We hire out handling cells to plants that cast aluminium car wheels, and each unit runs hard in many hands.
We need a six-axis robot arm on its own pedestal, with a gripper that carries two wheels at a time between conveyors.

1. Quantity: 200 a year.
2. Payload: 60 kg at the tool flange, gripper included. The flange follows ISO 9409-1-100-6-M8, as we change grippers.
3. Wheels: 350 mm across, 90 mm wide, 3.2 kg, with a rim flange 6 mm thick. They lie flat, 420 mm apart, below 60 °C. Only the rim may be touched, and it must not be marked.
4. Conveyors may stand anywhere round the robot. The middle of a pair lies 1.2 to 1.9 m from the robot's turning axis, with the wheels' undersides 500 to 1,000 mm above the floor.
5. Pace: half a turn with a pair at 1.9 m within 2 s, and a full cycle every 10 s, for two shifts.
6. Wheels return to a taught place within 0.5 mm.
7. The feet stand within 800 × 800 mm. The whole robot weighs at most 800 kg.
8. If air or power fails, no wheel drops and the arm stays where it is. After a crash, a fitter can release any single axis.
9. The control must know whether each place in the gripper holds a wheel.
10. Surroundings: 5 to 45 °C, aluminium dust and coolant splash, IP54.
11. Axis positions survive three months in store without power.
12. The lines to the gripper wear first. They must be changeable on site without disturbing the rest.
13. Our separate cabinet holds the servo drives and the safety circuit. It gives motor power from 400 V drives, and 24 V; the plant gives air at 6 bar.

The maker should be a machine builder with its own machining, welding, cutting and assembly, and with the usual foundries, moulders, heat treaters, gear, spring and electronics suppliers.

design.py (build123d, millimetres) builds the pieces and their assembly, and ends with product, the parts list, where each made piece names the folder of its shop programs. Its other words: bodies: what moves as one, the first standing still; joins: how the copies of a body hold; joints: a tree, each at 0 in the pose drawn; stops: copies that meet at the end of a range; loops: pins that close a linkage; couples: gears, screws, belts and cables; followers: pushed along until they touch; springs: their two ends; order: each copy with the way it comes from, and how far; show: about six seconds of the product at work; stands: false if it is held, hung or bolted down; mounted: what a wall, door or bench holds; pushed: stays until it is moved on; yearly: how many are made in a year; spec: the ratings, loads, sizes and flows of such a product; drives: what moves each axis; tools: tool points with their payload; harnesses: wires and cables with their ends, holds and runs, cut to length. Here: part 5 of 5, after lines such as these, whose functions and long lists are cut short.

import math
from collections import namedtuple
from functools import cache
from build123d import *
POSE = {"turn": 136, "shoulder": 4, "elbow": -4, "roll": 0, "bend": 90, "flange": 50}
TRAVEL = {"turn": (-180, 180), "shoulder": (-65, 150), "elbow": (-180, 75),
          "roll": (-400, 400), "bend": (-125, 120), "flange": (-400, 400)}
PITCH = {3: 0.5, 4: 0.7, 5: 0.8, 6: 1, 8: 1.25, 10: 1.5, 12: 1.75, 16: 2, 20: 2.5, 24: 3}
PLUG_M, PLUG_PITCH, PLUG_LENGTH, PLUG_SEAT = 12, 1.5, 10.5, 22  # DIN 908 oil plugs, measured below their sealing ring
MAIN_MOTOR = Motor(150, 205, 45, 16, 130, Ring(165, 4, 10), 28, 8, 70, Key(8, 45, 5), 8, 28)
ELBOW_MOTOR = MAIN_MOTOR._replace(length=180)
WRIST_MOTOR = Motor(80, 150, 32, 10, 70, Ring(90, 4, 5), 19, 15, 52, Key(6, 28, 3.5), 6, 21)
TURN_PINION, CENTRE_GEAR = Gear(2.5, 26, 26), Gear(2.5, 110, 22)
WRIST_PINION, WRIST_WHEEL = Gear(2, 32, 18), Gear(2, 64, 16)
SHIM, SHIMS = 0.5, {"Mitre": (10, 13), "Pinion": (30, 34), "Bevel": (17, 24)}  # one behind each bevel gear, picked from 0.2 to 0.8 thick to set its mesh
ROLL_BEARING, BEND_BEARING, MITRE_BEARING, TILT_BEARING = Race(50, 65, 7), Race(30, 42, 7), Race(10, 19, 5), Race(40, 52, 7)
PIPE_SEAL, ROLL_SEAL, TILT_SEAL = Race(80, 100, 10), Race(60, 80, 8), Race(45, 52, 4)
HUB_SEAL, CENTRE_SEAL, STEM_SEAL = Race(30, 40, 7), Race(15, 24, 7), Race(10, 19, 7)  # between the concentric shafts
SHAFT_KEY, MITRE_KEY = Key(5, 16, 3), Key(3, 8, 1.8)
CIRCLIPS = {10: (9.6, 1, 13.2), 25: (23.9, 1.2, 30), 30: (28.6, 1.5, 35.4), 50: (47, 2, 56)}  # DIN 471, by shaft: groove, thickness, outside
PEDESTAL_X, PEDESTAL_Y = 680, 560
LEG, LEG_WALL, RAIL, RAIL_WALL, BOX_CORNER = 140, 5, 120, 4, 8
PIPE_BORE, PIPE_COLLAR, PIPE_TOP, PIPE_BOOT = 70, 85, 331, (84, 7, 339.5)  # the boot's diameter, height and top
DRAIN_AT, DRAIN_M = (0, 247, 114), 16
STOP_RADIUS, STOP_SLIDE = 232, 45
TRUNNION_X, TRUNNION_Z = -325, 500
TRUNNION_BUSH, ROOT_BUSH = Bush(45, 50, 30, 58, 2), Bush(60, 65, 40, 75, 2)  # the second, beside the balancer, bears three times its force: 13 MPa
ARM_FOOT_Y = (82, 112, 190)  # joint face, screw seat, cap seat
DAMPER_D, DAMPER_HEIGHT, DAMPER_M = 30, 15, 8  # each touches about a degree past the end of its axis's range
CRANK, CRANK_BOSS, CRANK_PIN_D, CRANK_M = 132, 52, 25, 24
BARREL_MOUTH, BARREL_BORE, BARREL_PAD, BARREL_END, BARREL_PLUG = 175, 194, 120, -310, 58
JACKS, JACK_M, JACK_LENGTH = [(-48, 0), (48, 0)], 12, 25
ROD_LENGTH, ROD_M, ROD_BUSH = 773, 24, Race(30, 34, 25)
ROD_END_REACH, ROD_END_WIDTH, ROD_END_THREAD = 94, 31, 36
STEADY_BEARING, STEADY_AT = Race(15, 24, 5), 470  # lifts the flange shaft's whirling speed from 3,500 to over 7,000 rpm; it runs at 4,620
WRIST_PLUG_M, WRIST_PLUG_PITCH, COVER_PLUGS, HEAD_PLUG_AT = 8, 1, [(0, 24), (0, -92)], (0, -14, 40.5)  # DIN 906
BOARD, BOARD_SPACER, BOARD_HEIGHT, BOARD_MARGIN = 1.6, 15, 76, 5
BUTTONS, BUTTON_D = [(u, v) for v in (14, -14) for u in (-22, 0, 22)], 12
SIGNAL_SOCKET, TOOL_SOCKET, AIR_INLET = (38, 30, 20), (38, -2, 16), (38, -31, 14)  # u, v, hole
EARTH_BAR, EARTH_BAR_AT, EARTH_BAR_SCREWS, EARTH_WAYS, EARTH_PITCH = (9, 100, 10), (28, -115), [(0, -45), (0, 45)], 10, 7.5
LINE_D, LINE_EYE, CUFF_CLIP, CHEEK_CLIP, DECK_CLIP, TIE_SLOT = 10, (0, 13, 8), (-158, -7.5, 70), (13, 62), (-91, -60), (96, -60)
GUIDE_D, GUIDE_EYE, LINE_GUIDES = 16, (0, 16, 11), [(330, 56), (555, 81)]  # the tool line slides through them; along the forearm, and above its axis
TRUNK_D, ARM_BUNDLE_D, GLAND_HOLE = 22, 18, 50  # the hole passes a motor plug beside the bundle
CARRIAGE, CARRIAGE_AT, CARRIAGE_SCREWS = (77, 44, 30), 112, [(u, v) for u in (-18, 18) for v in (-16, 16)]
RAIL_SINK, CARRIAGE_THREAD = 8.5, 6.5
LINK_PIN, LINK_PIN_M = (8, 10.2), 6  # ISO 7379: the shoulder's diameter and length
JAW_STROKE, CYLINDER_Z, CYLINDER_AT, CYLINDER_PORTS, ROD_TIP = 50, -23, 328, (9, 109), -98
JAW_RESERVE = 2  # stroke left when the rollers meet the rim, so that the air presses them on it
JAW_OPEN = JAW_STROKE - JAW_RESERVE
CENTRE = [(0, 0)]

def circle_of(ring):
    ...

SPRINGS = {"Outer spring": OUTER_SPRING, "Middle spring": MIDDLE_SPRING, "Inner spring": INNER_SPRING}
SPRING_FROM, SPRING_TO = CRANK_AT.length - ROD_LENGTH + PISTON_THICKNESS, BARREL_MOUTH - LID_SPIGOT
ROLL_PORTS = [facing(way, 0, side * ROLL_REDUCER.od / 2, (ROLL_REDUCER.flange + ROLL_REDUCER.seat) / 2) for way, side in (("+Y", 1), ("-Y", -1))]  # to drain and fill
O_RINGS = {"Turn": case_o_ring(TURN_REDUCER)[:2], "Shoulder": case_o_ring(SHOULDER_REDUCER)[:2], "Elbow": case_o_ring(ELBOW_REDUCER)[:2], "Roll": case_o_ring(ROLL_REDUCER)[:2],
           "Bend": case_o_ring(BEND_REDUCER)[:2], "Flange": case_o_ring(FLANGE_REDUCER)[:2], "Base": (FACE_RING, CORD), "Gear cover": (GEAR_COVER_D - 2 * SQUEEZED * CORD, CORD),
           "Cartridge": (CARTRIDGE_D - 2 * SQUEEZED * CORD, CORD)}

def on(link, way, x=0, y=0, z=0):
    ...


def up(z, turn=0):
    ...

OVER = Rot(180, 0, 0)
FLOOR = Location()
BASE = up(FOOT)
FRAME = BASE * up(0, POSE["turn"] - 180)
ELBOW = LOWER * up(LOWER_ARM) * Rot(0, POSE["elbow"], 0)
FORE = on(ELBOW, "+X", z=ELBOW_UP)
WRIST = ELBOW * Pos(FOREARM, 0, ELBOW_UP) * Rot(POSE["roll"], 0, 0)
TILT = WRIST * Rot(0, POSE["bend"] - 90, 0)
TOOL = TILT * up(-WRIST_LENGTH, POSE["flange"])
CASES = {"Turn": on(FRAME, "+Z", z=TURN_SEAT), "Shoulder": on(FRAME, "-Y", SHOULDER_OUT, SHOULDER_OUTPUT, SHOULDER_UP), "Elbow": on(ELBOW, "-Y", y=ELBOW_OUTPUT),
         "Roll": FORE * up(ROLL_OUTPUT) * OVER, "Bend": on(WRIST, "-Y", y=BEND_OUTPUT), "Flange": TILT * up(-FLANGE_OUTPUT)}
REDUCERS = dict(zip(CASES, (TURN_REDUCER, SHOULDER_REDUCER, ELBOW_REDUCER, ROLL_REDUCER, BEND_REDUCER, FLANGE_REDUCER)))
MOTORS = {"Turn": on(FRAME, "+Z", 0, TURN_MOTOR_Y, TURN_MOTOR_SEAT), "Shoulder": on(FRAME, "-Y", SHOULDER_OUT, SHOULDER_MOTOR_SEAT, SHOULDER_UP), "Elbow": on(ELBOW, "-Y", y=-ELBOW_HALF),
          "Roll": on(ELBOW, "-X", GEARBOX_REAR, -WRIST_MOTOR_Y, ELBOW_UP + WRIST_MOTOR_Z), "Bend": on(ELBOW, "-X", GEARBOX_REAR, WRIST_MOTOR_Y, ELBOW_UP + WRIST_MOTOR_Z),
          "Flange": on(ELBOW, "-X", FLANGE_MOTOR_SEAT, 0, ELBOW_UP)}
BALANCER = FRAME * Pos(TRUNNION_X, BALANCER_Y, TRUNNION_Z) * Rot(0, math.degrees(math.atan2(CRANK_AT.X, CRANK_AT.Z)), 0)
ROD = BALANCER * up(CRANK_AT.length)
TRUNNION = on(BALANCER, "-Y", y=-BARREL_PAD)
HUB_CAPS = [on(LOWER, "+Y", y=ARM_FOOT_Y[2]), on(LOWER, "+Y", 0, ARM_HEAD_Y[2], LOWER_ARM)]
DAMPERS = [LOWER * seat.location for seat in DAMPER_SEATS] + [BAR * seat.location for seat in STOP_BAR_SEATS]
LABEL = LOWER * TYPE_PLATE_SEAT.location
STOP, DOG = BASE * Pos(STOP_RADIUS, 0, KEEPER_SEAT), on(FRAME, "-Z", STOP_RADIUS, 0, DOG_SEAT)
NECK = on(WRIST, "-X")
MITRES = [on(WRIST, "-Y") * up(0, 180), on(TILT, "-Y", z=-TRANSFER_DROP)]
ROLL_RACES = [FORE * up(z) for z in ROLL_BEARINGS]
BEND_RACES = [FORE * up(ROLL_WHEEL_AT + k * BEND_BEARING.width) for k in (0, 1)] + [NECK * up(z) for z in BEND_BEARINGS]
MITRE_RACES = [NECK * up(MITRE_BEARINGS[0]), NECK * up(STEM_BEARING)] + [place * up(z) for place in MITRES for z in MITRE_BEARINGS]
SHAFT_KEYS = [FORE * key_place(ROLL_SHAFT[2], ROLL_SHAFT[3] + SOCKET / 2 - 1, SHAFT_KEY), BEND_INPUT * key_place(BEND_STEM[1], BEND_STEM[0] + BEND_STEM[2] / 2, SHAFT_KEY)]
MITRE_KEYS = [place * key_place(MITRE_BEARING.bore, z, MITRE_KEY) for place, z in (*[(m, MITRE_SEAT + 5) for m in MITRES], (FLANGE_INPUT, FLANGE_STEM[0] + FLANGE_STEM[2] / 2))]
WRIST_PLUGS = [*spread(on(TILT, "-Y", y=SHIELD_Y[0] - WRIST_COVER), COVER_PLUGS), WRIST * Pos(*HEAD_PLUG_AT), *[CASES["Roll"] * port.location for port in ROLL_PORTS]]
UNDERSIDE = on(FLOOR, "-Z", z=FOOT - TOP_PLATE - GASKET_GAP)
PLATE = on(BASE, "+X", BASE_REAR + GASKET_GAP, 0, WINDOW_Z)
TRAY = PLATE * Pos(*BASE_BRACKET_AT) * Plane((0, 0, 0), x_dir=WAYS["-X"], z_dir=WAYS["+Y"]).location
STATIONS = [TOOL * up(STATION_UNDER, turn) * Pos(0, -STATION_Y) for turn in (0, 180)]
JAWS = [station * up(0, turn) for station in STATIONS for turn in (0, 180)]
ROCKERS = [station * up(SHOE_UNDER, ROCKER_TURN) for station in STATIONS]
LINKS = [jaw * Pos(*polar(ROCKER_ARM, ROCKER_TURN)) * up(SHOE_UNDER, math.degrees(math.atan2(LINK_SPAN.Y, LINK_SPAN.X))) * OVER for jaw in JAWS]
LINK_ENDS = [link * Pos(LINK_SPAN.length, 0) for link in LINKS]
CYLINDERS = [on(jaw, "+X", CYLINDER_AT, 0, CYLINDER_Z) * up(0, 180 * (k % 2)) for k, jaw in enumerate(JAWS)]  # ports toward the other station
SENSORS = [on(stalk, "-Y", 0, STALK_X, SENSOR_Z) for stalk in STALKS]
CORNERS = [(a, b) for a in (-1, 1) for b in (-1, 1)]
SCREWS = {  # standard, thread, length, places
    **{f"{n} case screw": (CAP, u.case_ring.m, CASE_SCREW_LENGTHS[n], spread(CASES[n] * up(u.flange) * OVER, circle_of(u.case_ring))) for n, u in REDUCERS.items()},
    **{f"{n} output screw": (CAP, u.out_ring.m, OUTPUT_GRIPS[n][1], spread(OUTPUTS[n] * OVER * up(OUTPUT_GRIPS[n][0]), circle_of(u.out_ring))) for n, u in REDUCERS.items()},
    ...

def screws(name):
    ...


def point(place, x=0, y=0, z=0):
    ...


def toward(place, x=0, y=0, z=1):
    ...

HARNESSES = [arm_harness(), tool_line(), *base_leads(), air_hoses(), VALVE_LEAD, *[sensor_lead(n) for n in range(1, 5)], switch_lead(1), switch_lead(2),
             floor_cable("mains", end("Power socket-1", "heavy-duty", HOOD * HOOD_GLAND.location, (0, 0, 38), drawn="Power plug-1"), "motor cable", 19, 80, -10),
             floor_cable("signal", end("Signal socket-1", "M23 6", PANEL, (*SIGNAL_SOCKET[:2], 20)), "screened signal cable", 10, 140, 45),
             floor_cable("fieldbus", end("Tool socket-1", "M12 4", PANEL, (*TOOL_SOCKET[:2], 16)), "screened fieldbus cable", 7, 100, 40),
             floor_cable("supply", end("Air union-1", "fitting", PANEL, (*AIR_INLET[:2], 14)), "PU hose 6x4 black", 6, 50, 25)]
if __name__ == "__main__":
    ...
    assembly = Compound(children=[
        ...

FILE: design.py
        *screws("Box screw"),  # Box screw
        *screws("Valve screw"),  # Valve screw
        *screws("Rail screw"),  # Rail screw
        *screws("Shoe screw"),  # Shoe screw
        *screws("Angle screw"),  # Angle screw
        *screws("Finger screw"),  # Finger screw
        *screws("Stalk screw"),  # Stalk screw
        *screws("Sensor screw"),  # Sensor screw

        *screws("Post screw"),  # Post screw
        *screws("Switch screw"),  # Switch screw
    ])


# ---------------------------------------------------------------- The product

ORANGE, PEDESTAL_PAINT, BLACK = "#e8701f paint", "#15201b paint", "#17181a paint"
IRON, CAST_ALLOY, ALLOY, STEEL, C45, GEAR_STEEL = "ductile iron", "aluminium A356", "aluminium 6061-T6", "mild steel S235", "steel C45", "case-hardening steel 16MnCr5"
MADE = [  # material, finish, pieces
    (STEEL, PEDESTAL_PAINT, ["Floor pad", "Leg", "Long rail", "Short rail", "Top plate", "Hatch"]),
    (IRON, ORANGE, ["Base", "Frame", "Lower arm", "Wrist housing", "Tilt body"]),
    (CAST_ALLOY, ORANGE, ["Balancer barrel", "Elbow housing", "Forearm", "Wrist tube"]),
    (ALLOY, ORANGE, ["Balancer lid", "Wrist cover", "Tilt cheek"]),
    (STEEL, ORANGE, ["Hub cap"]),
    ("structural steel S355", ORANGE, ["Stop keeper"]),
    (C45, ORANGE, ["Stop bar"]),
    (STEEL, "zinc steel", ["Connector plate", "Base bracket", "Frame bracket", "Rocker"]),
    ("structural steel S355", "zinc steel", ["Sensor stalk"]),
    (STEEL, BLACK, ["Cylinder bracket", "Jaw shoe", "Jaw lug", "Jaw bar"]),
    (STEEL, "#9a4a26 paint", ["Jaw post"]),
    ("alloy steel 42CrMo4", "chrome", ["Balancer rod"]),
    ("alloy steel 42CrMo4", "blackened steel", ["Trunnion", "Crank pin", "Stop pin"]),
    ("alloy steel 42CrMo4", "bright steel", ["Roll shaft", "Bend shaft", "Flange shaft"]),
    (C45, "blackened steel", ["Tool flange", "Trunnion cap", "Stop dog", "Cable pipe"]),
    (C45, "zinc steel", ["Finger", "Rocker post"]),
    (GEAR_STEEL, "ground steel", ["Turn pinion", "Wrist pinion", "Roll wheel", "Bend wheel", "Bend pinion", "Bend bevel", "Long mitre pinion", "Mitre pinion", "Flange mitre", "Transfer gear", "Coupling"]),
    (ALLOY, "aluminium", ["Balancer piston", "Gear cover", "Bevel cartridge", "Cross plate", "Station plate", "Beam sleeve", "Button guard"]),
    ("aluminium 6063-T6", "aluminium", ["Gripper beam"]),
    (ALLOY, "dark grey paint", ["Adapter"]),
    ("spring steel", "blackened steel", [*SPRINGS]),
    ("acetal (POM)", "black plastic", ["Roller", "Jaw link"]),
    ("rubber NBR", "black rubber", ["Hatch gasket", "Plate gasket"]),
    ("aluminium 5052-H32", BLACK, ["Type plate"]),
    ("FR4", "green plastic", ["Measurement board", "Brake board"]),
]
REDUCER_DATA = {  # name as sold, kilograms in all and of the input, finish of the case
    "Turn": ("hollow cycloidal reducer 200C with centre gear, 35 to 1, 1960 N m", 58, 9, "blackened steel"),
    "Shoulder": ("cycloidal reducer 380N, 162 to 1, 3724 N m", 44, 1.5, "blackened steel"),
    "Elbow": ("cycloidal reducer 160N, 156 to 1, 1600 N m", 23, 2, "blackened steel"),
    "Roll": ("hollow cycloidal reducer 140H, 57 to 1, 268 N m", 7, 0.8, ORANGE),
    "Bend": ("cycloidal reducer 140, 57 to 1, 268 N m", 4.5, 0.15, ORANGE),
    "Flange": ("flat cycloidal reducer 110, 77 to 1, 122 N m", 2, 0.06, "blackened steel"),
}


def thread(m, start, end, spots=CENTRE, male=False, pitch=None):
    return [{"male": male, "d": m, "pitch": pitch or PITCH[m], "from": [u, v, start], "to": [u, v, end]} for u, v in spots]


def bought(name, material, finish, grams, threads=None, **more):
    return {"bought": name, "material": material, "finish": finish, "grams": grams, **({"threads": threads} if threads else {}), **more}


def reducer_pieces(axis):
    (name, kg, input_kg, finish), ring = REDUCER_DATA[axis], REDUCERS[axis].out_ring
    ports = [{"male": False, "d": WRIST_PLUG_M, "pitch": WRIST_PLUG_PITCH, "from": point(port.location), "to": point(port.location, z=-WRIST_PLUG_M)} for port in ROLL_PORTS if axis == "Roll"]
    return {f"{axis} reducer case": bought(name, "alloy steel", finish, round(400 * (kg - input_kg)), ports),
            f"{axis} reducer output": bought(name, "alloy steel", finish, round(600 * (kg - input_kg)), thread(ring.m, 0, 2.5 * ring.m, circle_of(ring))),
            f"{axis} reducer input": bought(name, "alloy steel", "ground steel", 1000 * input_kg)}


def motor_pieces(kind, motor, rating, kg):
    name = f"AC servo motor {motor.frame} frame, 400 V, {rating}, with 24 V holding brake, resolver, thermistor, shaft seal and pilot O-ring"
    return {f"{kind} motor": bought(name, "steel", BLACK, 760 * kg), f"{kind} rotor": bought(name, "steel", "ground steel", 240 * kg, thread(motor.end_m, -motor.tip, 20 - motor.tip))}


def bearing_pieces(kind, race, grams, closure="sealed"):
    name = f"thin section ball bearing {race.bore} x {race.od} x {race.width}, C3, {closure}"
    return {f"{kind} bearing {ring}": bought(name, "bearing steel", "ground steel", grams / 2) for ring in ("outer", "inner")}


def panel_pieces(piece, nut_name, name, d, tail, grams, finish="nickel", pitch=1.5, nut_kind="lock nut"):
    return {piece: bought(name, "brass", finish, grams, thread(d, 0, -tail, male=True, pitch=pitch)), nut_name: bought(f"{nut_kind} M{d}x{pitch}", "brass", "nickel", round(d * (d - 6) / 46, 1), thread(d, 0, 4, pitch=pitch))}


PIECES = {name: {"folder": name.lower().replace(" ", "_"), "material": material, "finish": finish} for material, finish, names in MADE for name in names}
PIECES["Balancer rod"]["threads"] = thread(ROD_M, -ROD_LENGTH - 26, -ROD_LENGTH + 23, male=True, pitch=2) + thread(ROD_M, 5 - ROD_END_REACH, ROD_END_THREAD - ROD_END_REACH, male=True, pitch=2)
PIECES["Crank pin"]["threads"] = thread(CRANK_M, -30, -5, male=True, pitch=2)
PIECES["Lower arm"]["threads"] = [{"male": False, "d": CRANK_M, "pitch": 2, "from": [-CRANK, ARM_FOOT_Y[2], 0], "to": [-CRANK, ARM_FOOT_Y[2] - 34, 0]}]
PIECES |= {
    **{name: {"bought": f"{standard} M{m}x{length}", "finish": "blackened steel"} for name, (standard, m, length, _) in SCREWS.items()},
    **{name: piece for axis in REDUCERS for name, piece in reducer_pieces(axis).items()},
    # Wound for 73 V at 1,000 rpm, 1.2 N m/A: 345 V at the 4,725 rpm of axis 2
    **motor_pieces("Main", MAIN_MOTOR, "26 N m and 22 A at standstill, 7.5 kW at 4800 rpm", 20), **motor_pieces("Elbow", ELBOW_MOTOR, "14 N m and 12 A at standstill, 4.5 kW at 4800 rpm", 15),
    **motor_pieces("Wrist", WRIST_MOTOR, "3.2 N m and 2.7 A at standstill, 1.3 kW at 4800 rpm", 4),
    **bearing_pieces("Roll", ROLL_BEARING, 52), **bearing_pieces("Bend", BEND_BEARING, 26), **bearing_pieces("Mitre", MITRE_BEARING, 6, "open"), **bearing_pieces("Tilt", TILT_BEARING, 32, "open"),
    **{f"{kind} seal": bought(f"rotary shaft seal {s.bore} x {s.od} x {s.width}, type A, FKM", "rubber FKM", "black rubber", round(s.od ** 2 / 180))
       for kind, s in (("Pipe", PIPE_SEAL), ("Roll", ROLL_SEAL), ("Tilt", TILT_SEAL), ("Hub", HUB_SEAL), ("Centre", CENTRE_SEAL), ("Stem", STEM_SEAL))},
    **{f"{name} O-ring": {"bought": f"ORING {bore:g}x{cord:g}", "material": "rubber NBR"} for name, (bore, cord) in O_RINGS.items()},
    "Cover O-ring": bought("O-ring 125 x 2.5, laid in an oblong groove", "rubber NBR", "black rubber", 2.4),
    **{f"{kind} circlip": bought(f"external circlip DIN 471 {d} x {CIRCLIPS[d][1]}", "spring steel", "blackened steel", d * d / 250, flexible=True)
       for kind, d in (("Roll", 50), ("Bend", 30), ("Crank", 25), ("Mitre", 10), ("Roller", 10), ("Rocker", 10))},
    "Shaft key": bought("parallel key DIN 6885 A 5 x 5 x 16", C45, "bright steel", 3),
    "Mitre key": bought("parallel key DIN 6885 A 3 x 3 x 8", C45, "bright steel", 0.5),
    "Coupling set screw": {"bought": "ISO4026 M5x5", "finish": "blackened steel"},
    "Jacking screw": {"bought": f"ISO4026 M{JACK_M}x{JACK_LENGTH}", "finish": "blackened steel"},
    **{f"{name} shim": bought(f"shim ring {bore} x {outside} x {SHIM}", "spring steel", "bright steel", round((outside ** 2 - bore ** 2) / 325, 1)) for name, (bore, outside) in SHIMS.items()},
    **bearing_pieces("Steady", STEADY_BEARING, 7),
    "Steady ring": bought("rubber damping ring for a bearing 24 x 5", "rubber NBR", "black rubber", 1),
    "Cheek dowel": {"bought": "ISO2338 8x20"},
    "Clamp nut": {"bought": "ISO4032 M6"},
    "Wrist dowel": {"bought": "ISO2338 6x16"},
    "Foot dowel": {"bought": "ISO2338 12x32"},
    "Tool dowel": {"bought": "ISO2338 8x16"},
    "Foot washer": {"bought": "ISO7089 M16"},
    "Turn pinion washer": bought("shaft end washer 8.4 x 36 x 4", "steel", "blackened steel", 30),
    "Wrist pinion washer": bought("shaft end washer 6.4 x 26 x 3", "steel", "blackened steel", 12),
    "Oil plug": bought("magnetic screw plug DIN 908 M12x1.5 with sealing ring", "steel", "zinc steel", 13, thread(PLUG_M, 0, -PLUG_LENGTH, male=True, pitch=PLUG_PITCH)),
    "Drain plug": bought("magnetic screw plug DIN 908 M16x1.5 with sealing ring", "steel", "zinc steel", 24, thread(DRAIN_M, 0, -PLUG_LENGTH, male=True, pitch=PLUG_PITCH)),
    "Wrist plug": bought("taper screw plug DIN 906 M8x1", "steel", "blackened steel", 2.5, thread(WRIST_PLUG_M, 0, -WRIST_PLUG_M, male=True, pitch=WRIST_PLUG_PITCH)),
    "Damper": bought(f"polyurethane buffer {DAMPER_D} x {DAMPER_HEIGHT} with M{DAMPER_M} stud", "rubber", "#8c2b1c plastic", 28, thread(DAMPER_M, 0, -10, male=True)),
    "Pipe boot": bought(f"slit cable grommet {PIPE_BOOT[0]} x {TRUNK_D}", "rubber NBR", "black rubber", 13),
    "Earth bar": bought(f"earth terminal bar, {EARTH_WAYS} ways, 6 mm2", "brass", "brass", 70),
    "Barrel plug": bought("sealing end cap 58 x 5", "rubber NBR", "black rubber", 18),
    "Mitre window cap": bought("sealing end cap 34 x 4", "rubber NBR", "black rubber", 7),
    "Rod bush": bought("wrapped bush 30 x 34 x 25, PTFE lined", "bronze", "bronze", 38),
    **{f"{kind} bush": bought(f"flanged wrapped bush {size.bore} x {size.od} x {size.length + size.thickness}, PTFE lined", "bronze", "bronze", grams)
       for kind, size, grams in (("Trunnion", TRUNNION_BUSH, 115), ("Root", ROOT_BUSH, 195))},
    "Rocker bush": bought("wrapped bush 10 x 12 x 8, PTFE lined", "bronze", "bronze", 2),
    "Link pin": bought("shoulder screw ISO 7379 8 x 10, M6", "alloy steel", "blackened steel", 11, thread(LINK_PIN_M, 0, -11, male=True)),
    "Jaw switch": bought("inductive position sensor 24 V, 50 mm range, two switch points, with lead", "PBT", "black plastic", 120),
    "Piston nut": bought("self-locking hexagon nut M24x2", "steel", "zinc steel", 110, thread(ROD_M, 0, 21.5, pitch=2)),
    "Rod end": bought("rod end DIN ISO 12240-4 K 25, female M24x2", "steel", "zinc steel", 600, thread(ROD_M, -ROD_END_REACH, 42 - ROD_END_REACH, pitch=2)),
    "Rod end ball": bought("rod end DIN ISO 12240-4 K 25, female M24x2", "bearing steel", "ground steel", 150),
    "Trunk clamp": bought(f"split cable clamp with elastomer insert, {TRUNK_D} bore", "PA6", "black plastic", 50),
    "Line clip": bought(f"rubber-lined P-clip DIN 3016, {LINE_D} bore", "steel", "zinc steel", 5),
    "Line guide": bought(f"P-clip with a smooth polyamide liner, {GUIDE_D} bore", "steel", "black plastic", 8),
    "Arm clamp": bought(f"split cable clamp with elastomer insert, {ARM_BUNDLE_D} bore", "PA6", "black plastic", 55),
    **panel_pieces("Gland", "Gland nut", "split cable gland M50x1.5", GLAND_HOLE, 9, 160, nut_kind="split lock nut"),
    **panel_pieces("Brake button", "Button nut", "sealed push button 12 mm, 24 V 5 A, rear mounting, board pins", BUTTON_D, -5, 12, pitch=0.75),
    **panel_pieces("Signal socket", "Signal socket nut", "M23 panel socket, 6 poles, 160 V 8 A", SIGNAL_SOCKET[2], 12, 45),
    **panel_pieces("Tool socket", "Tool socket nut", "M12 panel socket, 4 poles, 60 V 4 A", TOOL_SOCKET[2], 12, 18),
    **panel_pieces("Air union", "Air union nut", "push-in bulkhead union for 6 mm hose", AIR_INLET[2], 12, 20, pitch=1),
    **{name: bought("modular heavy-duty connector 16B with locking levers, 690 V, 9 poles of 40 A, 12 of 10 A and a leading earth", "aluminium", "grey paint", grams)
       for name, grams in (("Power socket", 300), ("Power plug", 330))},
    "Battery": bought("lithium battery pack 3.6 V 7.2 Ah in an IP65 case with lid, feet and leads", "ABS", "black plastic", 75),
    "Battery grommet": bought("push-in cable grommet for a 10 mm hole", "rubber NBR", "black rubber", 0.4),
    "Board spacer": bought("hexagon standoff M3 x 15, male and female", "brass", "brass", 3, thread(3, 0, -4, male=True) + thread(3, BOARD_SPACER, BOARD_SPACER - 7)),
    "Junction box": bought("fieldbus I/O box 24 V, IP65, 8 inputs and 8 outputs", "aluminium", "#8d9394 paint", 750),
    "Valve block": bought("valve manifold, four 5/2 solenoid valves 24 V 1 W with pilot check valves", "aluminium", "grey paint", 420),
    "Guide rail": bought("profile rail guide size 20, 150 long, one carriage", "bearing steel", "ground steel", 330),
    "Guide carriage": bought("profile rail guide size 20, 150 long, one carriage", "bearing steel", "blackened steel", 300, thread(5, -CARRIAGE[2], CARRIAGE_THREAD - CARRIAGE[2], CARRIAGE_SCREWS)),
    "Cylinder": bought("air cylinder ISO 6432 25 x 50 with push-in fittings, 295 N at 6 bar", "aluminium", "dark grey paint", 220, thread(22, 0, -22, male=True, pitch=1.5)),
    "Cylinder rod": bought("air cylinder ISO 6432 25 x 50 with push-in fittings, 295 N at 6 bar", "stainless steel", "bright steel", 90, thread(10, ROD_TIP, ROD_TIP + 22, male=True, pitch=1.25)),
    "Cylinder nut": bought("cylinder nose nut M22x1.5", "steel", "zinc steel", 40, thread(22, 0, 11, pitch=1.5)),
    "Rod nut": {"bought": "ISO4035 M10x1.25"},
    "Sensor": bought("light barrier head 24 V with lead", "ABS", "black plastic", 30),
    "Wheel": bought("cast alloy wheel 13 inch", "aluminium", "aluminium", 3200, prop=True),
}


def of(name, *numbers):
    """Names of copies: those numbered, or all of a set of screws, or the only one."""
    return [f"{name}-{n}" for n in numbers or range(1, len(SCREWS[name][3]) + 1 if name in SCREWS else 2)]


def run(name, first, last):
    return of(name, *range(first, last + 1))


def all_of(*names):
    return [copy for name in names for copy in of(name)]


def jaw_copies(n):
    return [*[f"{name}-{n}" for name in ("Guide carriage", "Jaw shoe", "Jaw lug", "Jaw post", "Jaw bar", "Cylinder rod")], *run("Shoe screw", 4 * n - 3, 4 * n),
            *[copy for name in ("Finger", "Roller", "Roller circlip", "Finger screw", "Rod nut") for copy in of(name, 2 * n - 1, 2 * n)]]


BODIES = {
    "base": of("Base"),
    "stop pin": of("Stop pin"),
    "frame": [*all_of("Frame", "Frame bracket", "Pipe seal", "Turn reducer case", "Turn O-ring", "Turn case screw", "Shoulder reducer case", "Shoulder O-ring", "Shoulder case screw"), *of("Main motor", 1, 2), *run("Main motor screw", 1, 8),
              *run("Oil plug", 1, 4), *all_of("Trunnion bush", "Root bush", "Pipe boot", "Stop dog", "Dog screw", "Bracket screw"), "Trunk clamp-2", "Arm clamp-1", *run("Clamp screw", 1, 4), *of("Clamp nut", 1, 2)],
    "lower arm": [*all_of("Lower arm", "Shoulder reducer output", "Shoulder output screw", "Elbow reducer output", "Elbow output screw", "Hub cap screw", "Type plate", "Type plate screw", "Crank pin", "Crank circlip", "Rod end ball"),
                  *run("Hub cap", 1, 4), "Earth screw-2", *[copy for name in ("Gland", "Gland nut", "Damper") for copy in of(name, 1, 2)]],
    "upper arm": [*all_of("Elbow housing", "Elbow reducer case", "Elbow O-ring", "Elbow case screw", "Elbow motor", "Wrist motor screw", "Gear cover", "Gear cover O-ring", "Roll seal",
                          "Forearm", "Forearm screw", "Roll reducer case", "Roll O-ring", "Roll case screw", "Stop bar", "Stop bar screw"),
                  *of("Damper", 3, 4), *of("Wrist plug", 4, 5), *of("Line guide", 1, 2), *of("Clip screw", 4, 5),
                  *run("Main motor screw", 9, 12), *run("Wrist motor", 1, 3), *run("Oil plug", 5, 8), *of("Roll bearing outer", 1, 2), "Arm clamp-2", *of("Clamp screw", 5, 6)],
    "wrist": [*all_of("Roll reducer output", "Roll output screw", "Wrist tube", "Wrist screw", "Wrist housing", "Bevel cartridge", "Bend reducer case", "Bend O-ring", "Bend case screw", "Tilt bearing inner"),
              *of("Bend bearing outer", 3, 4), *of("Mitre bearing outer", 3, 4), *all_of("Wrist dowel", "Cartridge O-ring"), "Hub seal-2", "Wrist plug-3", "Line clip-1", "Clip screw-1"],
    "tilt": [*all_of("Tilt body", "Tilt cheek", "Cheek screw", "Wrist cover", "Cover O-ring", "Cover screw", "Tilt bearing outer", "Tilt seal", "Mitre window cap", "Bend reducer output", "Bend output screw",
                     "Flange reducer case", "Flange O-ring", "Flange case screw"), *of("Mitre bearing outer", 5, 6), *of("Cheek dowel", 1, 2), *of("Wrist plug", 1, 2), "Line clip-3", "Clip screw-3"],
    "tool": [*all_of("Flange reducer output", "Flange output screw", "Tool flange", "Adapter", "Cross plate", "Junction box", "Valve block", "Tool screw", "Adapter screw", "Cross bolt",
                     "End bolt", "Box screw", "Valve screw", "Rail screw", "Angle screw", "Stalk screw", "Sensor screw", "Post screw", "Switch screw"), *run("Tool dowel", 1, 3), *run("Beam sleeve", 1, 16), "Line clip-2", "Clip screw-2",
             *[copy for name in ("Station plate", "Rocker post", "Rocker circlip", "Jaw switch") for copy in of(name, 1, 2)],
             *[copy for name in ("Gripper beam", "Guide rail", "Cylinder bracket", "Cylinder", "Cylinder nut", "Sensor stalk", "Sensor") for copy in run(name, 1, 4)]],
    **{f"jaw {n}": jaw_copies(n) + of("Link pin", n + 4) for n in range(1, 5)},
    **{f"link {n}": of("Jaw link", n) for n in range(1, 5)},
    **{f"rocker {n}": [f"Rocker-{n}", f"Rocker bush-{n}", *of("Link pin", 2 * n - 1, 2 * n)] for n in (1, 2)},
    **{f"wheel {n}": of("Wheel", n) for n in (1, 2)},
    "balancer": [*all_of("Balancer barrel", "Barrel plug", "Balancer lid", "Lid screw", *SPRINGS, "Trunnion", "Trunnion screw", "Trunnion cap", "Trunnion cap screw"),
                 *of("Rod bush", 1, 2), *of("Jacking screw", 1, 2)],
    "balancer rod": all_of("Balancer rod", "Balancer piston", "Piston nut", "Rod end"),
    "centre gear": of("Turn reducer input"),
    "turn rotor": ["Main rotor-1", *all_of("Turn pinion", "Turn pinion washer", "Turn pinion screw")],
    "shoulder rotor": ["Main rotor-2", "Shoulder reducer input-1"],
    "elbow rotor": all_of("Elbow rotor", "Elbow reducer input"),
    **{f"{axis} rotor": [f"{name}-{n}" for name in ("Wrist rotor", "Wrist pinion", "Wrist pinion washer", "Wrist pinion screw")] for n, axis in ((1, "roll"), (2, "bend"))},
    "roll shaft": [*all_of("Roll wheel", "Hub seal", "Roll circlip", "Roll shaft", "Roll reducer input"), "Shaft key-1", *of("Roll bearing inner", 1, 2), *of("Bend bearing outer", 1, 2)],
    "bend shaft": [*all_of("Bend wheel", "Centre seal", "Bend shaft", "Steady ring", "Steady bearing outer", "Bend pinion", "Bend circlip", "Stem seal"), *of("Pinion shim", 1, 2),
                   *run("Bend bearing inner", 1, 4), *of("Mitre bearing outer", 1, 2)],
    "bend input": ["Bend bevel-1", "Bevel shim-1", "Bend reducer input-1", "Shaft key-2"],
    "flange shaft": ["Wrist rotor-3", "Coupling-1", "Coupling set screw-1", "Flange shaft-1", "Steady bearing inner-1", "Long mitre pinion-1", "Mitre circlip-1", *of("Mitre shim", 1, 5), *of("Mitre bearing inner", 1, 2)],
    "cross shaft": ["Mitre pinion-1", *of("Mitre shim", 2, 6), "Transfer gear-1", "Mitre key-1", *of("Mitre circlip", 2, 4), *of("Mitre bearing inner", 3, 4)],
    "transfer shaft": ["Mitre pinion-2", *of("Mitre shim", 3, 7), "Transfer gear-2", "Mitre key-2", *of("Mitre circlip", 3, 5), *of("Mitre bearing inner", 5, 6)],
    "flange input": ["Flange mitre-1", "Mitre shim-4", "Flange reducer input-1", "Mitre key-3"],
}


def joined(how, seat, copies):
    return [[copy, seat, how] for copy in copies]


# Keys (P9) and dowels (m6) are tight by their tolerances alone, and are drawn at the size of their seats
JOINS = [
    *[[f"Floor pad-{n}", f"Leg-{n}", "weld"] for n in range(1, 5)], *joined("weld", "Top plate-1", run("Leg", 1, 4)),  # MAG fillet welds
    *[join for n, (a, b) in enumerate(CORNERS, 1) for join in joined("weld", f"Leg-{n}", of("Long rail", 1 + (b > 0), 3 + (b > 0)) + of("Short rail", 1 + (a > 0), 3 + (a > 0)))],
    *[[f"Jaw {a}-{n}", f"Jaw {b}-{n}", "weld"] for n in range(1, 5) for a, b in (("lug", "shoe"), ("post", "shoe"), ("bar", "post"))],
    *joined("press", "Top plate-1", of("Foot dowel", 1, 2)), ["Cable pipe-1", "Base-1", "press"], *joined("solder", "Brake board-1", run("Brake button", 1, 6)),
    *joined("press", "Frame-1", all_of("Pipe seal", "Pipe boot", "Trunnion bush", "Root bush")), *joined("press", "Balancer lid-1", of("Rod bush", 1, 2)), ["Barrel plug-1", "Balancer barrel-1", "press"],
    ["Battery grommet-1", "Connector plate-1", "press"],
    # Inner rings are pressed. Outer rings slide in and lie against shoulders; the two that turn with the roll wheel are set in retaining compound
    *joined("press", "Roll wheel-1", [*of("Roll bearing inner", 1, 2), "Shaft key-1", "Hub seal-1"]), *joined("glue", "Roll wheel-1", of("Bend bearing outer", 1, 2)),
    *joined("press", "Bend wheel-1", [*of("Bend bearing inner", 1, 2), "Centre seal-1"]), *joined("press", "Bend pinion-1", [*of("Bend bearing inner", 3, 4), "Stem seal-1"]),
    *joined("press", "Long mitre pinion-1", of("Mitre bearing inner", 1, 2)), ["Tilt bearing inner-1", "Wrist housing-1", "press"],
    *[join for n in (1, 2) for join in joined("press", f"Mitre pinion-{n}", of("Mitre bearing inner", 2 * n + 1, 2 * n + 2) + of("Mitre key", n) + of("Transfer gear", n))],
    ["Roll seal-1", "Gear cover-1", "press"], ["Hub seal-2", "Bevel cartridge-1", "press"], ["Wrist dowel-1", "Wrist tube-1", "press"],
    *joined("press", "Tilt body-1", all_of("Tilt seal", "Mitre window cap") + of("Cheek dowel", 1, 2)),
    *joined("press", "Bend bevel-1", ["Bend reducer input-1", "Shaft key-2"]), *joined("press", "Flange mitre-1", ["Flange reducer input-1", "Mitre key-3"]),
    ["Tool dowel-1", "Tool flange-1", "press"], *joined("press", "Adapter-1", of("Tool dowel", 2, 3)), *[[f"Rocker bush-{n}", f"Rocker-{n}", "press"] for n in (1, 2)],
    *joined("press", "Steady ring-1", all_of("Steady bearing outer", "Bend shaft")), ["Steady bearing inner-1", "Flange shaft-1", "glue"],  # retaining compound
]


def joint(name, parent, child, place, kind="hinge", **more):
    return {"name": name, "type": kind, "on": parent, "moves": child, "at": point(place), "axis": toward(place), **more}


def axis_joint(name, parent, child, place):
    return joint(name, parent, child, place, range=[end - POSE[name] for end in TRAVEL[name]])


SPINNING = [("centre gear", "frame", CASES["Turn"]), ("turn rotor", "frame", MOTORS["Turn"]), ("shoulder rotor", "frame", MOTORS["Shoulder"] * OVER), ("elbow rotor", "upper arm", MOTORS["Elbow"] * OVER),
            ("roll rotor", "upper arm", MOTORS["Roll"] * OVER), ("bend rotor", "upper arm", MOTORS["Bend"] * OVER), ("roll shaft", "upper arm", ROLL_RACES[0]),
            ("bend shaft", "wrist", BEND_RACES[2] * OVER), ("bend input", "wrist", CASES["Bend"] * OVER), ("flange shaft", "wrist", MITRE_RACES[0] * OVER),
            ("cross shaft", "wrist", MITRE_RACES[2]), ("transfer shaft", "tilt", MITRE_RACES[4]), ("flange input", "tilt", CASES["Flange"])]
JOINTS = [
    axis_joint("turn", "base", "frame", CASES["Turn"]), axis_joint("shoulder", "frame", "lower arm", CASES["Shoulder"] * OVER), axis_joint("elbow", "lower arm", "upper arm", CASES["Elbow"] * OVER),
    axis_joint("roll", "upper arm", "wrist", CASES["Roll"] * OVER), axis_joint("bend", "wrist", "tilt", on(WRIST, "+Y")), axis_joint("flange", "tilt", "tool", CASES["Flange"]),
    *[joint(name, parent, name, place) for name, parent, place in SPINNING],
    joint("balancer swing", "frame", "balancer", on(FRAME, "+Y", TRUNNION_X, 0, TRUNNION_Z)), joint("balancer stroke", "balancer", "balancer rod", BALANCER * up(BARREL_MOUTH), "slide", range=[-1, 252]),
    *[joint(f"jaw {n}", "tool", f"jaw {n}", place, "slide", range=[-JAW_RESERVE, JAW_OPEN]) for n, place in enumerate(CYLINDERS, 1)],
    *[joint(f"rocker {n}", "tool", f"rocker {n}", place) for n, place in enumerate(ROCKERS, 1)],
    *[joint(f"link {n}", f"rocker {(n + 1) // 2}", f"link {n}", place) for n, place in enumerate(LINKS, 1)],
    joint("stop pin", "base", "stop pin", on(STOP, "+Y"), "slide", range=[-STOP_SLIDE, STOP_SLIDE]),
    *[joint(f"wheel {n}", "tool", f"wheel {n}", place * OVER, "slide", range=[0, 60], loose=True, after={f"jaw {2 * n - 1}": JAW_OPEN, f"jaw {2 * n}": JAW_OPEN}) for n, place in enumerate(STATIONS, 1)],
]


def geared(follows, drive, ratio, *between):
    return {"follows": follows, "drive": drive, "ratio": ratio, "between": list(between)}


def reduced(follows, axis, sense):
    return {**geared(follows, axis.lower(), sense * REDUCERS[axis].ratio, f"{axis} reducer input-1", f"{axis} reducer {'case' if axis in ('Turn', 'Elbow') else 'output'}-1"), "unit": True}


WRIST_STAGE = WRIST_WHEEL.teeth / WRIST_PINION.teeth
COUPLES = [
    reduced("centre gear", "Turn", 1), geared("turn rotor", "centre gear", -CENTRE_GEAR.teeth / TURN_PINION.teeth, "Turn pinion-1", "Turn reducer input-1"),
    reduced("shoulder rotor", "Shoulder", 1), reduced("elbow rotor", "Elbow", -1),
    reduced("roll shaft", "Roll", -1), geared("roll rotor", "roll shaft", -WRIST_STAGE, "Wrist pinion-1", "Roll wheel-1"),
    reduced("bend input", "Bend", -1), geared("bend shaft", "bend input", 1, "Bend pinion-1", "Bend bevel-1"), geared("bend rotor", "bend shaft", -WRIST_STAGE, "Wrist pinion-2", "Bend wheel-1"),
    reduced("flange input", "Flange", -1), geared("transfer shaft", "flange input", 1, "Mitre pinion-2", "Flange mitre-1"),
    geared("cross shaft", "transfer shaft", -1, "Transfer gear-1", "Transfer gear-2"), geared("flange shaft", "cross shaft", 1, "Long mitre pinion-1", "Mitre pinion-1"),
]


def drive(name, kind, n, rated, peak, speed, **more):
    return {"joint": name, "by": [f"{kind} motor-{n}", f"{kind} rotor-{n}"], "rated": rated, "peak": peak, "speed": speed, "brake": True, **more}


DRIVES = [  # rated is the lesser of the reducer's rating and the motor's standstill torque x ratio x efficiency (0.85; in the wrist 0.72); no motor passes 4,800 rpm
    drive("turn", "Main", 1, 1960, 4900, 175), drive("shoulder", "Main", 2, 3580, 8500, 175), drive("elbow", "Elbow", 1, 1600, 4000, 175),
    drive("roll", "Wrist", 1, 260, 670, 250), drive("bend", "Wrist", 2, 260, 670, 250, **{"with": "roll"}),
    drive("flange", "Wrist", 3, 122, 244, 360, **{"with": "roll"}),  # and with the bend
    *[{"joint": f"jaw {n}", "by": [f"Cylinder-{n}", f"Cylinder rod-{n}"], "rated": 247, "peak": 295, "speed": 200} for n in range(1, 5)],
]


def put(copies, place=None, travel=100):
    """A step of assembly: the copies come in against the place's z axis, along it where the travel is negative."""
    step = {"put": [copies] if isinstance(copies, str) else copies}
    return step if place is None else {**step, "from": toward(place, z=math.copysign(1, travel)), "travel": abs(travel)}


def fasten(name, first=1, last=None):
    *_, length, places = SCREWS[name]
    return put(run(name, first, last or len(places)), places[first - 1], length + 2)


def one_by_one(name):
    """Screws that stand round a waist are brought in singly, from the side."""
    return [fasten(name, n, n) for n in range(1, len(SCREWS[name][3]) + 1)]


def along(place, distance):
    return [distance * v for v in toward(place)]


def group(name, *steps):
    return {"group": name, "steps": list(steps)}


def reducer(axis, place, travel):
    """The O-ring is rolled onto the unit's spigot, then the unit goes into its seat."""
    unit = all_of(*[f"{axis} reducer {part}" for part in ("case", "output", "input")])
    return [group(f"{axis} reducer", put(unit), put(f"{axis} O-ring-1", CASES[axis], 130)), put(f"@{axis} reducer", place, travel)]


def bearing(kind, n):
    return [f"{kind} bearing outer-{n}", f"{kind} bearing inner-{n}"]


def keyed(kind, n):
    return put(f"{kind} key-{n}", (SHAFT_KEYS if kind == "Shaft" else MITRE_KEYS)[n - 1], 6)


def pinioned(axis, kind, pinion, n):
    return group(f"{axis} motor", put([f"{kind} motor-{n}", f"{kind} rotor-{n}"]), put(f"{pinion}-{n}", MOTORS[axis], -80), put(f"{pinion} washer-{n}", MOTORS[axis], -20), fasten(f"{pinion} screw", n, n))


def mitre(n):
    return group(f"mitre {n}", put(f"Mitre pinion-{n}"), put(f"Mitre shim-{n + 1}", MITRES[n - 1], 60), put(bearing("Mitre", 2 * n + 1), MITRES[n - 1], 60))


def jaw_steps(n):
    jaw, outward, pair = JAWS[n - 1], CYLINDERS[n - 1], (2 * n - 1, 2 * n)
    return [group(f"jaw {n}", put(f"Jaw shoe-{n}"), put(f"Jaw lug-{n}", outward, 20), put(f"Jaw post-{n}", jaw, -20), put(f"Jaw bar-{n}", jaw, -20), put(of("Finger", *pair), jaw, -20),
                  fasten("Finger screw", *pair), put(of("Roller", *pair), jaw, -30), put(of("Roller circlip", *pair), jaw, -10)),
            put([f"Guide rail-{n}", f"Guide carriage-{n}"], jaw, -40), {**fasten("Rail screw", 3 * n - 2, 3 * n - 1), "aside": {f"Guide carriage-{n}": along(outward, 75)}},
            fasten("Rail screw", 3 * n, 3 * n), put(f"@jaw {n}", jaw, -60), fasten("Shoe screw", 4 * n - 3, 4 * n),
            group(f"cylinder {n}", put([f"Cylinder-{n}", f"Cylinder rod-{n}"]), put(f"Cylinder bracket-{n}", outward, -150), put(f"Cylinder nut-{n}", outward, -110), put(f"Rod nut-{2 * n - 1}", outward, -25)),
            put(f"@cylinder {n}", outward, 220), fasten("Angle screw", *pair), {"put": [f"Rod nut-{2 * n}"], "path": [along(outward, -7), along(jaw, -30)]},
            put(f"Sensor stalk-{n}", jaw, -30), fasten("Stalk screw", *pair), put(f"Sensor-{n}", SENSORS[n - 1], 30), fasten("Sensor screw", *pair)]


def rocker_steps(n):
    pair = (2 * n - 1, 2 * n)
    return [put(f"Rocker post-{n}", TOOL, -20), fasten("Post screw", n, n), group(f"rocker {n}", put(f"Rocker-{n}"), put(f"Rocker bush-{n}", TOOL, 10)), put(f"@rocker {n}", TOOL, -20),
            put(f"Rocker circlip-{n}", TOOL, -10), put(of("Jaw link", *pair), TOOL, -20), put(of("Link pin", *pair), TOOL, -25),
            put(f"Jaw switch-{n}", TOOL, -20), fasten("Switch screw", *pair)]


def hub_cap_steps(n):
    """Halves, gland and nut all close round the harness."""
    across = on(HUB_CAPS[n - 1], "+Y")
    return [group(f"cap {n}", put(f"Gland-{n}"), put(f"Hub cap-{2 * n - 1}", across, 40), put(f"Hub cap-{2 * n}", across, -40), put(f"Gland nut-{n}", SIDE, -20)),
            put(f"@cap {n}", SIDE, 60), fasten("Hub cap screw", 6 * n - 5, 6 * n)]


SIDE = on(FRAME, "+Y")
ORDER = [
    # Pedestal
    put(run("Floor pad", 1, 4)), put(run("Leg", 1, 4), FLOOR), put(of("Long rail", 1, 2) + of("Short rail", 1, 2), FLOOR, 600), put(of("Long rail", 3, 4) + of("Short rail", 3, 4), FLOOR, 150),
    put("Top plate-1", FLOOR), put(of("Foot dowel", 1, 2), FLOOR),
    # Axis 1
    group("turntable", put("Frame-1"), put("Pipe seal-1", FLOOR, -150), *reducer("Turn", FLOOR, -150), fasten("Turn case screw"), put("Stop dog-1", FLOOR, -20), fasten("Dog screw")),
    group("foot", put("Base-1"), put("Cable pipe-1", FLOOR, -350), put("Drain plug-1", on(BASE, "+Y"), 20), put("Stop pin-1", FLOOR, 20), put("Stop keeper-1", FLOOR, 70), fasten("Keeper screw"),
          put("Base O-ring-1", FLOOR, 250), put("@turntable", FLOOR, 250), fasten("Turn output screw"), fasten("Earth screw", 1, 1)),
    put("@foot", FLOOR), put(run("Foot washer", 1, 6), FLOOR, 160), *one_by_one("Foot bolt"),
    group("axis clamp", put("Frame bracket-1"), put("Trunk clamp-2", SIDE, -40), fasten("Clamp screw", 1, 2), put(of("Clamp nut", 1, 2), SIDE, 10)),
    put("@axis clamp", SIDE, 300), fasten("Bracket screw"),
    put("Arm clamp-1", FLOOR), fasten("Clamp screw", 3, 4), put(run("Oil plug", 1, 4), SIDE, -60),
    pinioned("Turn", "Main", "Turn pinion", 1), put("@Turn motor", FLOOR, 350), fasten("Main motor screw", 1, 4),
    # Axis 2
    *reducer("Shoulder", SIDE, 200), fasten("Shoulder case screw"), put(["Main motor-2", "Main rotor-2"], SIDE, -100), fasten("Main motor screw", 5, 8),
    put("Lower arm-1", SIDE), fasten("Shoulder output screw"), fasten("Earth screw", 2, 2), *[put(f"Damper-{n}", DAMPERS[n - 1], 30) for n in (1, 2)], put("Type plate-1", LABEL, 10), fasten("Type plate screw"),
    put("Crank pin-1", SIDE), put("Trunnion bush-1", SIDE, -40), put("Root bush-1", SIDE, 50),
    group("balancer", put("Balancer rod-1"), put("Balancer piston-1", ROD, -70), put("Piston nut-1", ROD, -40), put("Balancer barrel-1", ROD, -500), put(all_of(*SPRINGS), ROD, 700),
          group("lid", put("Balancer lid-1"), put("Rod bush-1", ROD, -40), put("Rod bush-2", ROD, 40)), put("@lid", ROD, 320), fasten("Lid screw"), put(of("Jacking screw", 1, 2), ROD, -30),
          put(all_of("Rod end", "Rod end ball"), ROD, 50), put("Trunnion-1", TRUNNION, 20), fasten("Trunnion screw")),
    put("@balancer", SIDE, 150), put("Crank circlip-1", SIDE, 15), put("Trunnion cap-1", TRUNNION, 20), fasten("Trunnion cap screw"), put("Barrel plug-1", ROD, -20),
    # Axis 3 and the wrist drives
    group("elbow", put("Elbow housing-1"), *reducer("Elbow", SIDE, 220), fasten("Elbow case screw"), put(run("Oil plug", 5, 8), SIDE, -20)), put("@elbow", SIDE, -100), fasten("Elbow output screw"),
    put(all_of("Elbow motor", "Elbow rotor"), SIDE, -100), fasten("Main motor screw", 9, 12),
    group("stop bar", put("Stop bar-1"), *[put(f"Damper-{n}", DAMPERS[n - 1], 30) for n in (3, 4)]), put("@stop bar", SIDE), fasten("Stop bar screw"),
    group("gear pack", put("Gear cover-1"), put("Gear cover O-ring-1", FORE, 20), put(bearing("Roll", 1), FORE, -30), put("Roll seal-1", FORE, -20),
          put("Roll wheel-1", FORE, -100), put(bearing("Roll", 2), FORE, 40), put("Hub seal-1", FORE, -30), put("Roll circlip-1", FORE, 40), {"put": ["Shaft key-1"], "path": [along(SHAFT_KEYS[0], SHAFT_KEY.sunk + 0.7), along(FORE, 40)]},
          group("bend wheel", put("Bend wheel-1"), put("Centre seal-1", FORE, -20), put(bearing("Bend", 1), FORE, 70), put(bearing("Bend", 2), FORE, 70)), put("@bend wheel", FORE, -70)),
    put("@gear pack", FORE, 120), put("Forearm-1", FORE, 40), *one_by_one("Forearm screw"),
    pinioned("Roll", "Wrist", "Wrist pinion", 1), put("@Roll motor", FORE, -120), fasten("Wrist motor screw", 1, 4),
    pinioned("Bend", "Wrist", "Wrist pinion", 2), put("@Bend motor", FORE, -300), fasten("Wrist motor screw", 5, 8),
    group("Flange motor", put(["Wrist motor-3", "Wrist rotor-3"]), put("Coupling-1", FORE, 50), put("Coupling set screw-1", on(FORE, "-X"), 10)),
    put("@Flange motor", FORE, -250), fasten("Wrist motor screw", 9, 12),
    # Axis 4
    put("Roll shaft-1", FORE, 450), *reducer("Roll", FORE, 100), fasten("Roll case screw"), *[put(f"Wrist plug-{n}", WRIST_PLUGS[n - 1], 10) for n in (4, 5)],
    put("Wrist tube-1", FORE, 30), *one_by_one("Roll output screw"), put("Wrist dowel-1", FORE, 20), put("Bend shaft-1", FORE, 750),
    group("flange shaft", put("Flange shaft-1"), put(bearing("Steady", 1), FORE, 430), put("Steady ring-1", FORE, 430)), put("@flange shaft", FORE, 870),

    # Axes 5 and 6
    # Each bearing and transfer gear is pressed on by its inner ring or hub, while a mandrel backs the pinion's head
    group("wrist", put("Wrist housing-1"), mitre(1), put("@mitre 1", SIDE, 140), put(bearing("Mitre", 4), SIDE, -25), put("Mitre shim-6", SIDE, -20), put("Mitre circlip-2", SIDE, -20), keyed("Mitre", 1),
          group("cartridge", put("Bend pinion-1"), put("Pinion shim-1", NECK, 70), put(bearing("Bend", 3), NECK, 70),
                group("long mitre", put("Long mitre pinion-1"), put("Mitre shim-1", NECK, 100), put(bearing("Mitre", 1), NECK, 100)), put("@long mitre", NECK, -110),
                put(bearing("Mitre", 2), NECK, 50), put("Mitre shim-5", NECK, 50), put("Mitre circlip-1", NECK, 50), put("Stem seal-1", NECK, 40),
                group("sleeve", put("Bevel cartridge-1"), put("Hub seal-2", NECK, 130), put("Cartridge O-ring-1", NECK, -20)), put("@sleeve", NECK, 100),
                put(bearing("Bend", 4), NECK, 130), put("Pinion shim-2", NECK, 130), put("Bend circlip-1", NECK, 130)),
          put("@cartridge", NECK, 170),
          group("tilt", put("Tilt body-1"), put("Tilt seal-1", SIDE, -40), mitre(2), put("@mitre 2", SIDE, 170), put(bearing("Mitre", 6), SIDE, -30),
                put("Mitre shim-7", SIDE, -20), put("Mitre circlip-3", SIDE, -20), keyed("Mitre", 2), put("Transfer gear-2", SIDE, -20), put("Mitre window cap-1", SIDE, 80),
                group("flange drive", put("Flange mitre-1"), put("Mitre shim-4", TILT, -25), keyed("Mitre", 3), *reducer("Flange", TILT, -30)), put("@flange drive", TILT, -50), fasten("Flange case screw")),
          put("@tilt", SIDE, -170), put(bearing("Tilt", 1), SIDE, -30), put("Transfer gear-1", SIDE, -20), put(of("Mitre circlip", 4, 5), SIDE, -10),
          group("bend drive", put("Bend bevel-1"), put("Bevel shim-1", SIDE, 30), keyed("Shaft", 2), *reducer("Bend", SIDE, 40)), put("@bend drive", SIDE, 70), fasten("Bend case screw"),
          put(of("Cheek dowel", 1, 2), SIDE, 20), put("Tilt cheek-1", SIDE, 20), fasten("Bend output screw"), fasten("Cheek screw"),
          put("Cover O-ring-1", SIDE, -20), put("Wrist cover-1", SIDE, -20), fasten("Cover screw"), put(of("Wrist plug", 1, 2), SIDE, -10), put("Wrist plug-3", WRIST, 10),
          group("tool flange", put("Tool flange-1"), put("Tool dowel-1", TOOL, -20)), put("@tool flange", TOOL, -20), fasten("Flange output screw")),
    put("@wrist", FORE, 130), *one_by_one("Wrist screw"),
    # Harness fittings and the connector plate
    put("Arm clamp-2", ELBOW), fasten("Clamp screw", 5, 6), put("Line clip-1", WRIST, 20), fasten("Clip screw", 1, 1), put("Line clip-3", SIDE, 20), fasten("Clip screw", 3, 3),
    *hub_cap_steps(1), *hub_cap_steps(2), put("Pipe boot-1", FLOOR, 4),
    group("connector plate", put("Connector plate-1"), put(all_of("Power socket", "Signal socket", "Tool socket", "Air union"), PLATE, 30), fasten("Socket screw"),
          put(all_of("Signal socket nut", "Tool socket nut", "Air union nut", "Battery grommet") + run("Board spacer", 1, 8), PLATE, -30),
          group("brake board", put("Brake board-1"), put(run("Brake button", 1, 6), PLATE, 10)), put("@brake board", PLATE, -30), put("Measurement board-1", PLATE, -30), fasten("Board screw"),
          put(run("Button nut", 1, 6), PLATE, 10), put("Button guard-1", PLATE, 20), fasten("Guard screw"), put("Battery-1", PLATE, 20), fasten("Battery screw"), fasten("Earth screw", 3, 3),
          group("tray", put("Base bracket-1"), put(["Earth bar-1", "Trunk clamp-1"], TRAY, 20), fasten("Earth bar screw"), fasten("Tray clamp screw")), put("@tray", TRAY, -80), fasten("Tray screw")),
    put("Plate gasket-1", PLATE, 20), put("@connector plate", PLATE, 240), fasten("Plate screw"), put("Power plug-1", PLATE, 30),
    *[{"put": [copy], "path": [along(UNDERSIDE, RAIL + 40), [0, -PEDESTAL_Y, 0]]} for copy in ("Hatch gasket-1", "Hatch-1")], fasten("Hatch screw"),
    # Gripper
    *[group(f"station {n}", put(f"Station plate-{n}"), put(of("Gripper beam", 2 * n - 1, 2 * n), TOOL, 20), put(run("Beam sleeve", 8 * n - 7, 8 * n), TOOL, 30),
            fasten("End bolt", 4 * n - 3, 4 * n), *jaw_steps(2 * n - 1), *jaw_steps(2 * n), *rocker_steps(n)) for n in (1, 2)],
    group("gripper", put("Adapter-1"), put(of("Tool dowel", 2, 3), TOOL, -20), put("Cross plate-1", TOOL, -20), fasten("Adapter screw"),
          put("@station 1", TOOL, -30), put("@station 2", TOOL, -400), fasten("Cross bolt"),
          put(all_of("Junction box", "Valve block") + ["Line clip-2"], TOOL, 120), fasten("Box screw"), fasten("Valve screw"), fasten("Clip screw", 2, 2)),
    put("@gripper", TOOL, -40), fasten("Tool screw"), put(of("Line guide", 1, 2), ELBOW, 20), fasten("Clip screw", 4, 5),
    # The jaws are closed on a wheel, and then pinned to their links
    {**put(of("Wheel", 1, 2), TOOL, -60), "aside": {copy: along(CYLINDERS[n - 1], JAW_OPEN) for n in range(1, 5) for copy in jaw_copies(n)}},
    *[put(pin, TOOL, -25) for pin in run("Link pin", 5, 8)],
]


def jaws(opening):
    return {f"jaw {n}": opening for n in range(1, 5)}


def level(turn, shoulder, elbow, flange=0):
    """A pose with the gripper hanging level."""
    return {"turn": turn, "shoulder": shoulder, "elbow": elbow, "roll": 0, "bend": -shoulder - elbow, "flange": flange}


product = {
    "name": "Six-axis wheel-handling robot, 60 kg",
    "yearly": 200,
    "pieces": PIECES,
    "bodies": BODIES,
    "joins": JOINS,
    "joints": JOINTS,
    "loops": [{"between": ["balancer rod", "lower arm"], "at": point(ROD), "axis": toward(SIDE)},
              *[{"between": [f"link {n}", f"jaw {n}"], "at": point(place), "axis": toward(place)} for n, place in enumerate(LINK_ENDS, 1)]],
    "followers": [{"joint": "stop pin", "between": ["Stop pin-1", "Stop dog-1"], "pushed": True}],
    "springs": [{"copy": f"{name}-1", "from": ["balancer rod", point(BALANCER, z=SPRING_FROM + spring.step)], "to": ["balancer", point(BALANCER, z=SPRING_TO - spring.step)]}
                for name, spring in SPRINGS.items()],
    "stops": [{"joint": f"jaw {n}", "at": end, "between": [f"Cylinder rod-{n}", f"Cylinder-{n}"]} for n in range(1, 5) for end in (-JAW_RESERVE, JAW_OPEN)]
             + [{"joint": "stop pin", "at": end, "between": ["Stop pin-1", "Base-1"]} for end in (-STOP_SLIDE, STOP_SLIDE)],
    "couples": COUPLES,
    "drives": DRIVES,
    "tools": [{"on": "Tool flange-1", "at": point(TOOL), "payload_kg": 60}],
    "harnesses": HARNESSES,
    "order": ORDER,
    "show": [{"move": level(35, 28, 6, -35), "seconds": 1.4}, {"move": jaws(JAW_OPEN), "seconds": 0.4}, {"move": jaws(0), "seconds": 0.4},
             {"move": {**level(-40, -10, -12, 40), "roll": 30, "bend": -10}, "seconds": 1.4}, {"move": level(-150, 28, 6, 150), "seconds": 1.6},
             {"move": jaws(JAW_OPEN), "seconds": 0.4}, {"move": {**level(0, 0, 0), **jaws(0)}, "seconds": 1.6}],
    "stands": False,
    "mounted": run("Floor pad", 1, 4),
    "spec": {"grams": 627000,
             "mates": [["Tool flange-1", "PCD 100"]]},
}
